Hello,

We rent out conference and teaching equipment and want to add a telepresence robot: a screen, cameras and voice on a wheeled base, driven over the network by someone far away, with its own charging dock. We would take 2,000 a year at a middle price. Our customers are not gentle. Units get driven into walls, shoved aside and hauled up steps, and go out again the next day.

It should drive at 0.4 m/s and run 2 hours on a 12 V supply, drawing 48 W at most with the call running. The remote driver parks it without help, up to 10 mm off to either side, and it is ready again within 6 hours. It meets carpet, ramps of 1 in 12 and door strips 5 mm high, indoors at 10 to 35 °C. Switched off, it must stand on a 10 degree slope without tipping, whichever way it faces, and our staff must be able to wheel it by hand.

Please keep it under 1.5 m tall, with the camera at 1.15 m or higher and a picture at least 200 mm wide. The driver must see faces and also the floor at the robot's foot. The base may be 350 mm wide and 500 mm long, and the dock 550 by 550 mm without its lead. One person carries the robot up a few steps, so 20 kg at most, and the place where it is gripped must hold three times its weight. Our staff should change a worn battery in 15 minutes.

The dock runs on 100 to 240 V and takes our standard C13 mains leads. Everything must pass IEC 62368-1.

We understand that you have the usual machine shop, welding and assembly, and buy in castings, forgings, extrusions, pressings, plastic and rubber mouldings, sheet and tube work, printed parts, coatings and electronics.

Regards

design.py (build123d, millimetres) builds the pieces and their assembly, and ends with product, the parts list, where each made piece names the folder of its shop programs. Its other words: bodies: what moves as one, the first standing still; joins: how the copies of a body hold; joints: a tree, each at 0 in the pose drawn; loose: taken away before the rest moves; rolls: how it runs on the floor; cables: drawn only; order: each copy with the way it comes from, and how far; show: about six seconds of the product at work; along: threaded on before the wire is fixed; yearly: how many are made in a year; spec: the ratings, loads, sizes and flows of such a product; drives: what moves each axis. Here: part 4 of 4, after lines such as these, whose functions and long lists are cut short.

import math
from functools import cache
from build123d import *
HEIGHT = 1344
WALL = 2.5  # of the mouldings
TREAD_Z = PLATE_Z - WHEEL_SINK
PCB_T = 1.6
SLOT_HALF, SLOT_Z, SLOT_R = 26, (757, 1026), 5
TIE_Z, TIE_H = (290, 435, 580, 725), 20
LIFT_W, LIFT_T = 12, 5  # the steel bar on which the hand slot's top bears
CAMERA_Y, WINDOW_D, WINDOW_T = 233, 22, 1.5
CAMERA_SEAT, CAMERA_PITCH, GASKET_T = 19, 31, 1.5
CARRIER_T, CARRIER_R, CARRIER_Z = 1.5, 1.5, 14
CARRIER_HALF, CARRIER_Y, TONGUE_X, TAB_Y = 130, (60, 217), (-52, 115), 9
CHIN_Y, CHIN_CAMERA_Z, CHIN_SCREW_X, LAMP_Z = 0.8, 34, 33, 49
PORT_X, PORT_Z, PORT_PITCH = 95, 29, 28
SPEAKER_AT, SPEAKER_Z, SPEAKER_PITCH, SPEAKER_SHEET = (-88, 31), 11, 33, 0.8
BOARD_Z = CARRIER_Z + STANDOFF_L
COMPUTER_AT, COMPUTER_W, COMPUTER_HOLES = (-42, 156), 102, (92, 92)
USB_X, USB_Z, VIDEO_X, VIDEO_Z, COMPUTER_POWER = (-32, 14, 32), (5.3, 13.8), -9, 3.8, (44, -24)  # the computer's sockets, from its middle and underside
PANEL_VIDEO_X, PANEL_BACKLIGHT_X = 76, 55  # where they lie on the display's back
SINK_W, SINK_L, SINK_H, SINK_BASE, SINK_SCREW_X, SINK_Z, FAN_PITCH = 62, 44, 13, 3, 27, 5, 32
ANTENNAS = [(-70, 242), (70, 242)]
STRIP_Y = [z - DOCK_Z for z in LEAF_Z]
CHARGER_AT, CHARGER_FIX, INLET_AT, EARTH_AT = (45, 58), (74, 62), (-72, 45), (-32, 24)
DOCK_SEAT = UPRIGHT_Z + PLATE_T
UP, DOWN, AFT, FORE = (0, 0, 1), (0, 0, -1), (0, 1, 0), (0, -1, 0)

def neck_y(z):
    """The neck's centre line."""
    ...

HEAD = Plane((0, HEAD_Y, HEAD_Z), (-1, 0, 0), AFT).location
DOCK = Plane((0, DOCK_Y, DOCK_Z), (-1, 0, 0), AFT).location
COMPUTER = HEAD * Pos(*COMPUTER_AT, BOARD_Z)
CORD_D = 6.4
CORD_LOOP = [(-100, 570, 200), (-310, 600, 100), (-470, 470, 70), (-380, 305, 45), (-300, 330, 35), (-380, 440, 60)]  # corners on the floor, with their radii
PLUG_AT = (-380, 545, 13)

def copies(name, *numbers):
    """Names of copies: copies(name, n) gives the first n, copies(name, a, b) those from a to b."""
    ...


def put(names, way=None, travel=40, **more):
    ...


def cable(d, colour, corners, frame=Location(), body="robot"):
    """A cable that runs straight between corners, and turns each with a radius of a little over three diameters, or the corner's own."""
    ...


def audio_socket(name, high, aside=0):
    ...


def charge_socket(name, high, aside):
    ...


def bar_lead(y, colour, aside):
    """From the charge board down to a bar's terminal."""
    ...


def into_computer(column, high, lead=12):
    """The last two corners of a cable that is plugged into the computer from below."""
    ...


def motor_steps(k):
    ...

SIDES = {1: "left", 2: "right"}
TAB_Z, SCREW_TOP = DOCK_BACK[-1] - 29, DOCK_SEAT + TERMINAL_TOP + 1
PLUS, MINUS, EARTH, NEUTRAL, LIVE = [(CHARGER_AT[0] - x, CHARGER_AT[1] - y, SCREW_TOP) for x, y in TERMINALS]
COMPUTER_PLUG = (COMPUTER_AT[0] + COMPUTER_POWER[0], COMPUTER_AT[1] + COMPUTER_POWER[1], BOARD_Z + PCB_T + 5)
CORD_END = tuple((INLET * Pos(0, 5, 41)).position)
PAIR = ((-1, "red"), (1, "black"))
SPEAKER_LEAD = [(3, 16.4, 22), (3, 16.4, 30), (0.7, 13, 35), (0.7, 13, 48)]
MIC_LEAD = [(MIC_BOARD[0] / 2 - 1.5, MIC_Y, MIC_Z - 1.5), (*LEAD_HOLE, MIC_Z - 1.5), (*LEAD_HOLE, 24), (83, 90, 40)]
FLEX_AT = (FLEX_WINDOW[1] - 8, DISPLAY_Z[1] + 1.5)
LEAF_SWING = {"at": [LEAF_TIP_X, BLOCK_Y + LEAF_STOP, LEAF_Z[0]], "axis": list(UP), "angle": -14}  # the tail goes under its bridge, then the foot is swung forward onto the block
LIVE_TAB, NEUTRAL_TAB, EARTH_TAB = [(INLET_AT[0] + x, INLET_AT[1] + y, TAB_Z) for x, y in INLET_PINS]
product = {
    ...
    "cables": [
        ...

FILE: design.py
        cable(3, "black", [audio_socket("computer power", 7), audio_socket("computer power", 22), (*COMPUTER_PLUG[:2], BOARD_Z + PCB_T + 22), COMPUTER_PLUG], HEAD),
        cable(2.5, "grey", [audio_socket("usb", 6), audio_socket("usb", 30), (0, 84, 53), (-28, 84, 53), *into_computer(USB_X[1], USB_Z[1], 22)], HEAD),
        cable(2.5, "black", [(0, CAMERA_Y + 7, CAMERA_SEAT + 5), (0, CAMERA_Y + 7, 38), (-102, 205, 38), (-102, 94, 36), *into_computer(USB_X[0], USB_Z[1])], HEAD),
        cable(2.5, "black", [(0, CHIN_Y + CAMERA_SEAT + 5, CHIN_CAMERA_Z - 7), (0, 60, 27.5), *into_computer(USB_X[1], USB_Z[0], 24)], HEAD),
        cable(3, "black", [(PORT_X, TAB_Y + CARRIER_T + 20, PORT_Z), (PORT_X, 58, PORT_Z), (62, 82, 56), (24, 82, 56), (-10, 62, 32), *into_computer(USB_X[2], USB_Z[0], 26)], HEAD),
        cable(2.5, "grey", [(PANEL_VIDEO_X, *FLEX_AT), (PANEL_VIDEO_X, 95, FLEX_AT[1]), (PANEL_VIDEO_X, 95, 61), (COMPUTER_AT[0] + VIDEO_X, 80, 61), *into_computer(VIDEO_X, VIDEO_Z, 26)], HEAD),  # eDP, micro-coaxial
        cable(2.5, "white", [(PANEL_BACKLIGHT_X, *FLEX_AT), (PANEL_BACKLIGHT_X, 95, FLEX_AT[1]), (PANEL_BACKLIGHT_X, 95, 40), audio_socket("backlight", 16.4), audio_socket("backlight", 4)], HEAD),  # four cores
        *[cable(2, "grey", [(x + d, y - d, z) for x, y, z in MIC_LEAD] + [audio_socket("microphones", 16.4, d), audio_socket("microphones", 6, d)], HEAD) for d in (-1.5, 1.5)],  # supply pair and signals
        *[cable(1.2, colour, [(SPEAKER_AT[0] + s * x, SPEAKER_AT[1] + y, z) for x, y, z in SPEAKER_LEAD] + [(s - 55, 98, 66), audio_socket("speaker", 36, s), audio_socket("speaker", 6, s)], HEAD) for s, colour in PAIR],
        *[cable(1.2, colour, [(1.25 * s, CHIN_Y + WALL + 4, LAMP_Z), (s, 70, LAMP_Z), audio_socket("lamp", 16, s), audio_socket("lamp", 4, s)], HEAD) for s, colour in PAIR],
        *[cable(1.2, colour, [(20, 10 + s, SINK_Z + SINK_H + 2), (42, 10 + s, SINK_Z + SINK_H + 2), (42, 10 + s, PCB_T)], COMPUTER) for s, colour in PAIR],
        *[cable(1.1, "grey", [(x, y, WALL + 1.5), (x, y, 33), (COMPUTER_AT[0] + 24 + x / 14, COMPUTER_AT[1] + 42, 33), (COMPUTER_AT[0] + 24 + x / 14, COMPUTER_AT[1] + 42, BOARD_Z + 6)], HEAD) for x, y in ANTENNAS],
        cable(2.2, "brown", [LIVE_TAB, (LIVE_TAB[0], 68, TAB_Z), (-60, 68, TAB_Z + 6), (-44, *LIVE[1:]), LIVE], DOCK, "dock"),
        cable(2.2, "blue", [NEUTRAL_TAB, (-46, NEUTRAL_TAB[1], TAB_Z), (-36, NEUTRAL[1], TAB_Z + 2), (-16, *NEUTRAL[1:]), NEUTRAL], DOCK, "dock"),
        cable(2.2, "green", [EARTH_TAB, (EARTH_TAB[0], EARTH_AT[1], TAB_Z - 1), (-54, EARTH_AT[1], DOCK_SEAT + 1.65), (EARTH_AT[0] - 11.5, EARTH_AT[1], DOCK_SEAT + 1.65)], DOCK, "dock"),
        cable(2.2, "green", [(EARTH_AT[0], EARTH_AT[1] + 11.5, DOCK_SEAT + 2.4), (EARTH_AT[0], EARTH[1], DOCK_SEAT + 2.4), (-14, *EARTH[1:]), EARTH], DOCK, "dock"),
        cable(2.2, "red", [PLUS, (PLUS[0], 114, SCREW_TOP), (66, 116, SCREW_TOP), charge_socket("supply", 22, 2), charge_socket("supply", 9, 2)], DOCK, "dock"),
        cable(2.2, "black", [MINUS, (-10, *MINUS[1:]), (-10, 120, SCREW_TOP), (62, 122, SCREW_TOP), charge_socket("supply", 22, -2), charge_socket("supply", 9, -2)], DOCK, "dock"),
        bar_lead(STRIP_Y[1], "red", 1.5), bar_lead(STRIP_Y[0], "black", -1.5),
        cable(CORD_D, "black", [CORD_END, (CORD_END[0], 485, CORD_END[2], 60), *[(x, y, CORD_D / 2, r) for x, y, r in CORD_LOOP], (PLUG_AT[0], PLUG_AT[1] - 46, PLUG_AT[2])], body="dock"),
    ],
    "order": [
        put("Chassis-1"), put("Chassis cheek-1", (1, 0, 0), 20), put("Chassis cheek-2", (-1, 0, 0), 20),
        put(copies("Shelf nut", 12) + copies("Strap nut", 2) + copies("Drive standoff", 6) + copies("Battery stop", 2), DOWN, 15), put(copies("Tray nut", 6) + copies("Axle pin", 2), UP, 10), put(copies("Grommet", 3), AFT, 15),
        motor_steps(1), put("@motor 1", UP, 100), motor_steps(2), put("@motor 2", UP, 100), put(copies("Axle clamp", 2), UP), put(copies("Clamp screw", 8), UP),
        {"group": "neck core", "steps": [
            put("Neck foot-1"), put(copies("Neck rail", 2), UP, 20), put(copies("Neck web", 2), AFT, 70), put(copies("Neck tie", len(TIE_Z)) + ["Neck bar-1"], FORE), put("Head bracket-1", FORE), put(copies("Foot pin", 2) + copies("Harness sleeve", 2), DOWN, 15),
        ]},
        put("@neck core", UP, 30), put(copies("Foot screw", 4), UP, 70), put("Drive board-1", UP, 100), put(copies("Drive board screw", 6), UP, 10),
        put("Neck back-1", AFT), put("Main switch-1", AFT), put("Neck front-1", FORE), put(copies("Neck screw", 6), FORE, 25),
        {"group": "nose", "steps": [put("Nose cover-1"), put("Light bar-1", AFT), put("Light board-1", AFT), put(copies("Light screw", 2), AFT, 15)]},
        put("@nose", FORE, 100), put(copies("Nose screw", 4), AFT, 20),
        {"group": "tail", "steps": [put("Contact block-1"), put(copies("Contact leaf", 2), (-1, 0.25, 0), 30, turn=LEAF_SWING), put(copies("Leaf screw", 2), AFT, 10), put("Fuse holder-1", AFT), *[put([f"Buffer-{k}", f"Buffer adhesive-{k}"], AFT, 10) for k in (1, 2)], put("Fuse holder nut-1", FORE)]},
        put("@tail", AFT), put(copies("Block screw", 2), FORE, 20), put("Battery-1", UP, 60),
        {"group": "strap", "steps": [put("Battery strap-1"), put(copies("Battery pad", 2), DOWN, 110)]}, put("@strap", UP, 110), put(copies("Strap screw", 2), UP, 15), put(copies("Battery boot", 2), (-1, 0, 0), 20),
        put("Tray-1", DOWN, 120), put(copies("Tray screw", 6), DOWN, 65),
        *[put([f"Castor head-{k}", f"Castor fork-{k}", f"Castor wheel-{k}"], DOWN) for k in SIDES], put(copies("Castor nut", 2), UP, 20),
        put("Rear cover-1", path=[[0, 0, 70], [0, 100, 0]]), put(copies("Tower screw", 4), DOWN, 120), put("Neck panel-1", FORE, 20),
        {"group": "head", "steps": [
            put("Bezel-1"), put(["Speaker cloth-1", "Camera window-1", "Warning label-1"], FORE, 10), put(["Display gasket-1"] + copies("Antenna", 2), AFT, 25),
            put(["Camera-1", "Camera lens-1"], AFT, 25), put(copies("Camera screw", 2), AFT, 10),
            {"group": "microphones", "steps": [put("Microphone board-1"), put(copies("Microphone", 4), FORE, 10), put(copies("Microphone boot", 4), FORE, 10)]},
            put("@microphones", AFT, 25), put(copies("Microphone screw", 2), AFT, 10), put("Speaker-1", AFT, 20), put("Speaker box-1", AFT, 30), put(copies("Speaker screw", 4), AFT),
            {"group": "carrier", "steps": [
                put("Carrier-1"), put(copies("Mount nut", 4) + copies("Head standoff", 8), FORE, 15), put(copies("Chin nut", 2), UP, 10), put("Head grommet-1", AFT, 10),
                put(["Display-1", "Display glass-1"], FORE, 20), put(copies("Display screw", 4), AFT, 10), put("Service port-1", UP, 15), put(copies("Port screw", 2), DOWN, 10),
                put(["Computer-1", "Computer sockets-1", "Computer cards-1"], AFT, 20), put("Audio board-1", AFT, 20), put(copies("Head board screw", 8), AFT, 20),
                put("Heat sink-1", AFT, 20), put(copies("Sink screw", 2), AFT, 20), put("Fan-1", AFT, 10), put(copies("Fan screw", 2), AFT, 20),
            ]},
            put("@carrier", AFT, 50), put(copies("Carrier screw", 4), AFT, 15),
            {"group": "chin", "steps": [put("Chin cover-1"), put("Camera window-2", DOWN, 10), put("Floor lamp-1", UP, 10), put(["Camera-2", "Camera lens-2"], UP, 25), put(copies("Camera screw", 3, 4), UP, 10)]},
            put("@chin", DOWN), put(copies("Chin screw", 2), DOWN, 15),
        ]},
        put("@head", FORE, 60), put(copies("Mount screw", 4), AFT, 15),
        put("Head shell-1", AFT, 100), put(copies("Shell screw", 6), AFT, 60), put("Warning label-2", AFT, 10),
        {"group": "dock", "steps": [
            put("Dock plate-1"), put("Earth stud-1", FORE, 15), put("Dock mat-1", DOWN, 10), put("Earth terminal-1", AFT, 15), put("Earth terminal-2", AFT, 15), put("Earth nut-1", AFT, 15), put("Charger-1", AFT, 20), put(copies("Charger screw", 4), FORE, 10),
            {"group": "dock front", "steps": [
                put("Dock front-1"), put(copies("Dock bar", 2), FORE, 10), put(copies("Bar stud", 4), FORE, 15), put(copies("Bar nut", 4), AFT, 15),
                put(copies("Bar terminal", 2), AFT, 15), put(copies("Terminal nut", 2), AFT, 15), put("Charge board-1", AFT, 15), put(copies("Charge board screw", 4), AFT, 15),
            ]},
            put("@dock front", FORE, 30),
            {"group": "dock back", "steps": [put("Dock back-1"), put("Mains inlet-1", AFT)]},
            put("@dock back", AFT, 60), put(copies("Dock screw", 4), AFT, 50), put("Cord socket-1", AFT, 25), put("Mains plug-1", UP),
        ]},
        put("@dock", AFT, 700),
    ],
    "show": [
        {"light": True, "seconds": 0.5},
        {"move": {"roll": 600, "park": 600, "left swivel": 180, "right swivel": -180}, "seconds": 2.5},
        {"move": {"left swivel": 360, "right swivel": -360}, "seconds": 0.5},
        {"move": {"roll": 0, "park": 0}, "seconds": 2.5},
    ],
    "spec": {
        "size": [None, None, HEIGHT + TREAD_Z],
        "grams": 18300 + 3700,
        "loads": [{"on": name, "newtons": 270, "way": list(UP), "at": [0, round(neck_y(SLOT_Z[1]) + side * LIFT_W / 4, 1), SLOT_Z[1]]} for name, side in (("Neck front-1", -1), ("Neck back-1", 1))],  # three times its weight, lifted by the slot
        "volts": 12,
        "watts": 48,  # both motors at their rated torque and full speed, and the head
        "run_hours": 2,
    },
}
